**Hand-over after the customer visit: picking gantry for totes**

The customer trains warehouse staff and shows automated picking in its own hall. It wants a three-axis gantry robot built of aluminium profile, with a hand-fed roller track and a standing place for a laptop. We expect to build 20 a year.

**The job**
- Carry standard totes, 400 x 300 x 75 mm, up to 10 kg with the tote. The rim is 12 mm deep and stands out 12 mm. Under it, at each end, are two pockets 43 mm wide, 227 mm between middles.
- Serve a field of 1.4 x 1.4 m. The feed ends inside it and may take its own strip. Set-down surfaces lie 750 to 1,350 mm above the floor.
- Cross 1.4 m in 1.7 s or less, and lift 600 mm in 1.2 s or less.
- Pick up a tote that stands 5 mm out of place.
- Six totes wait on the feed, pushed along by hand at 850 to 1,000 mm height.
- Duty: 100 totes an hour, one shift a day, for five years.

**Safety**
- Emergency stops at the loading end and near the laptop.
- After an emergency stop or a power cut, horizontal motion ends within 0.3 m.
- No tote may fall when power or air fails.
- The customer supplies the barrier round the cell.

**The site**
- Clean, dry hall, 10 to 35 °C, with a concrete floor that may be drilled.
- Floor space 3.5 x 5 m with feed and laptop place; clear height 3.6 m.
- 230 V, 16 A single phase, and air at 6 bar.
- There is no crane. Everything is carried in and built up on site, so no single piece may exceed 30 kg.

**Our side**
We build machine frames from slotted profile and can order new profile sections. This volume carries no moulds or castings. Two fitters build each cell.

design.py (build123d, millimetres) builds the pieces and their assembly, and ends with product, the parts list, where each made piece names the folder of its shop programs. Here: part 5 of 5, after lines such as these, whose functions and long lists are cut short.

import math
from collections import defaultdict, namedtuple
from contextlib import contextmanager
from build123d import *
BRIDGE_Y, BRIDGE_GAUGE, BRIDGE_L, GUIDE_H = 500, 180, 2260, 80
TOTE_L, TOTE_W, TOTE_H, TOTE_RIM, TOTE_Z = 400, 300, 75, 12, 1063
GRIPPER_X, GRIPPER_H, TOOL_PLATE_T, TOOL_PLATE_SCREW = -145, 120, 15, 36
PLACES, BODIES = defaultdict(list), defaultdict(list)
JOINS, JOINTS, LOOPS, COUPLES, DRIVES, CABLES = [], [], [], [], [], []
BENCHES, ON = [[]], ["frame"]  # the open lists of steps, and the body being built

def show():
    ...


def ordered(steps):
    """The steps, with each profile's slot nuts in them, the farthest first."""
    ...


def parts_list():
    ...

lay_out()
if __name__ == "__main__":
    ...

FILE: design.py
    product = {
        "name": "Three-axis tote gantry robot",
        "yearly": 20,
        "pieces": parts_list(),
        "bodies": dict(BODIES),
        "joins": JOINS,
        # Below the height of the track's guides, the controller keeps the gripper off the track.
        "joints": list({joint["name"]: joint for joint in JOINTS}.values()),
        "loops": LOOPS,
        "couples": COUPLES,
        "drives": DRIVES,
        "tools": [{"on": "Gripper spine-1", "at": [GRIPPER_X, BRIDGE_Y, TOTE_Z + TOTE_H / 2], "payload_kg": 10}],
        # Electrics
        #   230 V, 16 A: from the mains unit (inlet, isolator, breaker, filter) to three servo drives (4.2 A rated, 12.6 A peak each) and the power supply.
        #   24 V, 5 A: from the power supply to the motion controller (0.5 A), the safety relay (0.2 A), the two valves (0.1 A each), the fan (0.2 A), eleven switches and sensors (0.2 A),
        #     the drives' logic (0.4 A each), and the three brakes (0.5 A each, switched by their drives): 4 A in all.
        #   Each servo: an orange power cable (4 x 0.75 mm2 with earth, and the brake pair) and a green encoder cable to its drive.
        #   Limit switches (normally closed) and the tote sensor: a three-core lead each to the controller's inputs.
        #   The controller commands the drives by a bus cable, with ramps of 3 m/s2, and the supply valve by an output.
        #   Gripper: an eight-core lead from the controller to the grip valve's two coils and, through its inputs, to the four finger switches. The lift waits until all four report shut.
        #   Stop buttons, at the desk's post and at the track's loading end: two channels each, in series, to the safety relay. Its instant contacts make the drives ramp down
        #     at 5 m/s2; 0.5 s later its delayed contacts open their safe-torque-off inputs, and all three brakes fall (stop category 1). The fingers stay as they are.
        #   Earth: from the mains unit to a stud on the panel, and from a second stud to a toothed washer on the frame; the hood by its screws; each motor by its own core.
        #   Air, 6 bar: from the valve unit, outside the hood, through both chains and a spiral hose to the grip valve, and by two tubes to each air slide.
        "cables": CABLES,
        "order": ordered(BENCHES[0]),
        "show": show(),
        "stands": False,
        "mounted": [f"{name}-{k + 1}" for name in ("Foot plate", "Stand foot", "Floor anchor") for k in range(len(PLACES[name]))],
        "spec": {"grams": 480000, "volts": 230, "watts": 2400},
    }
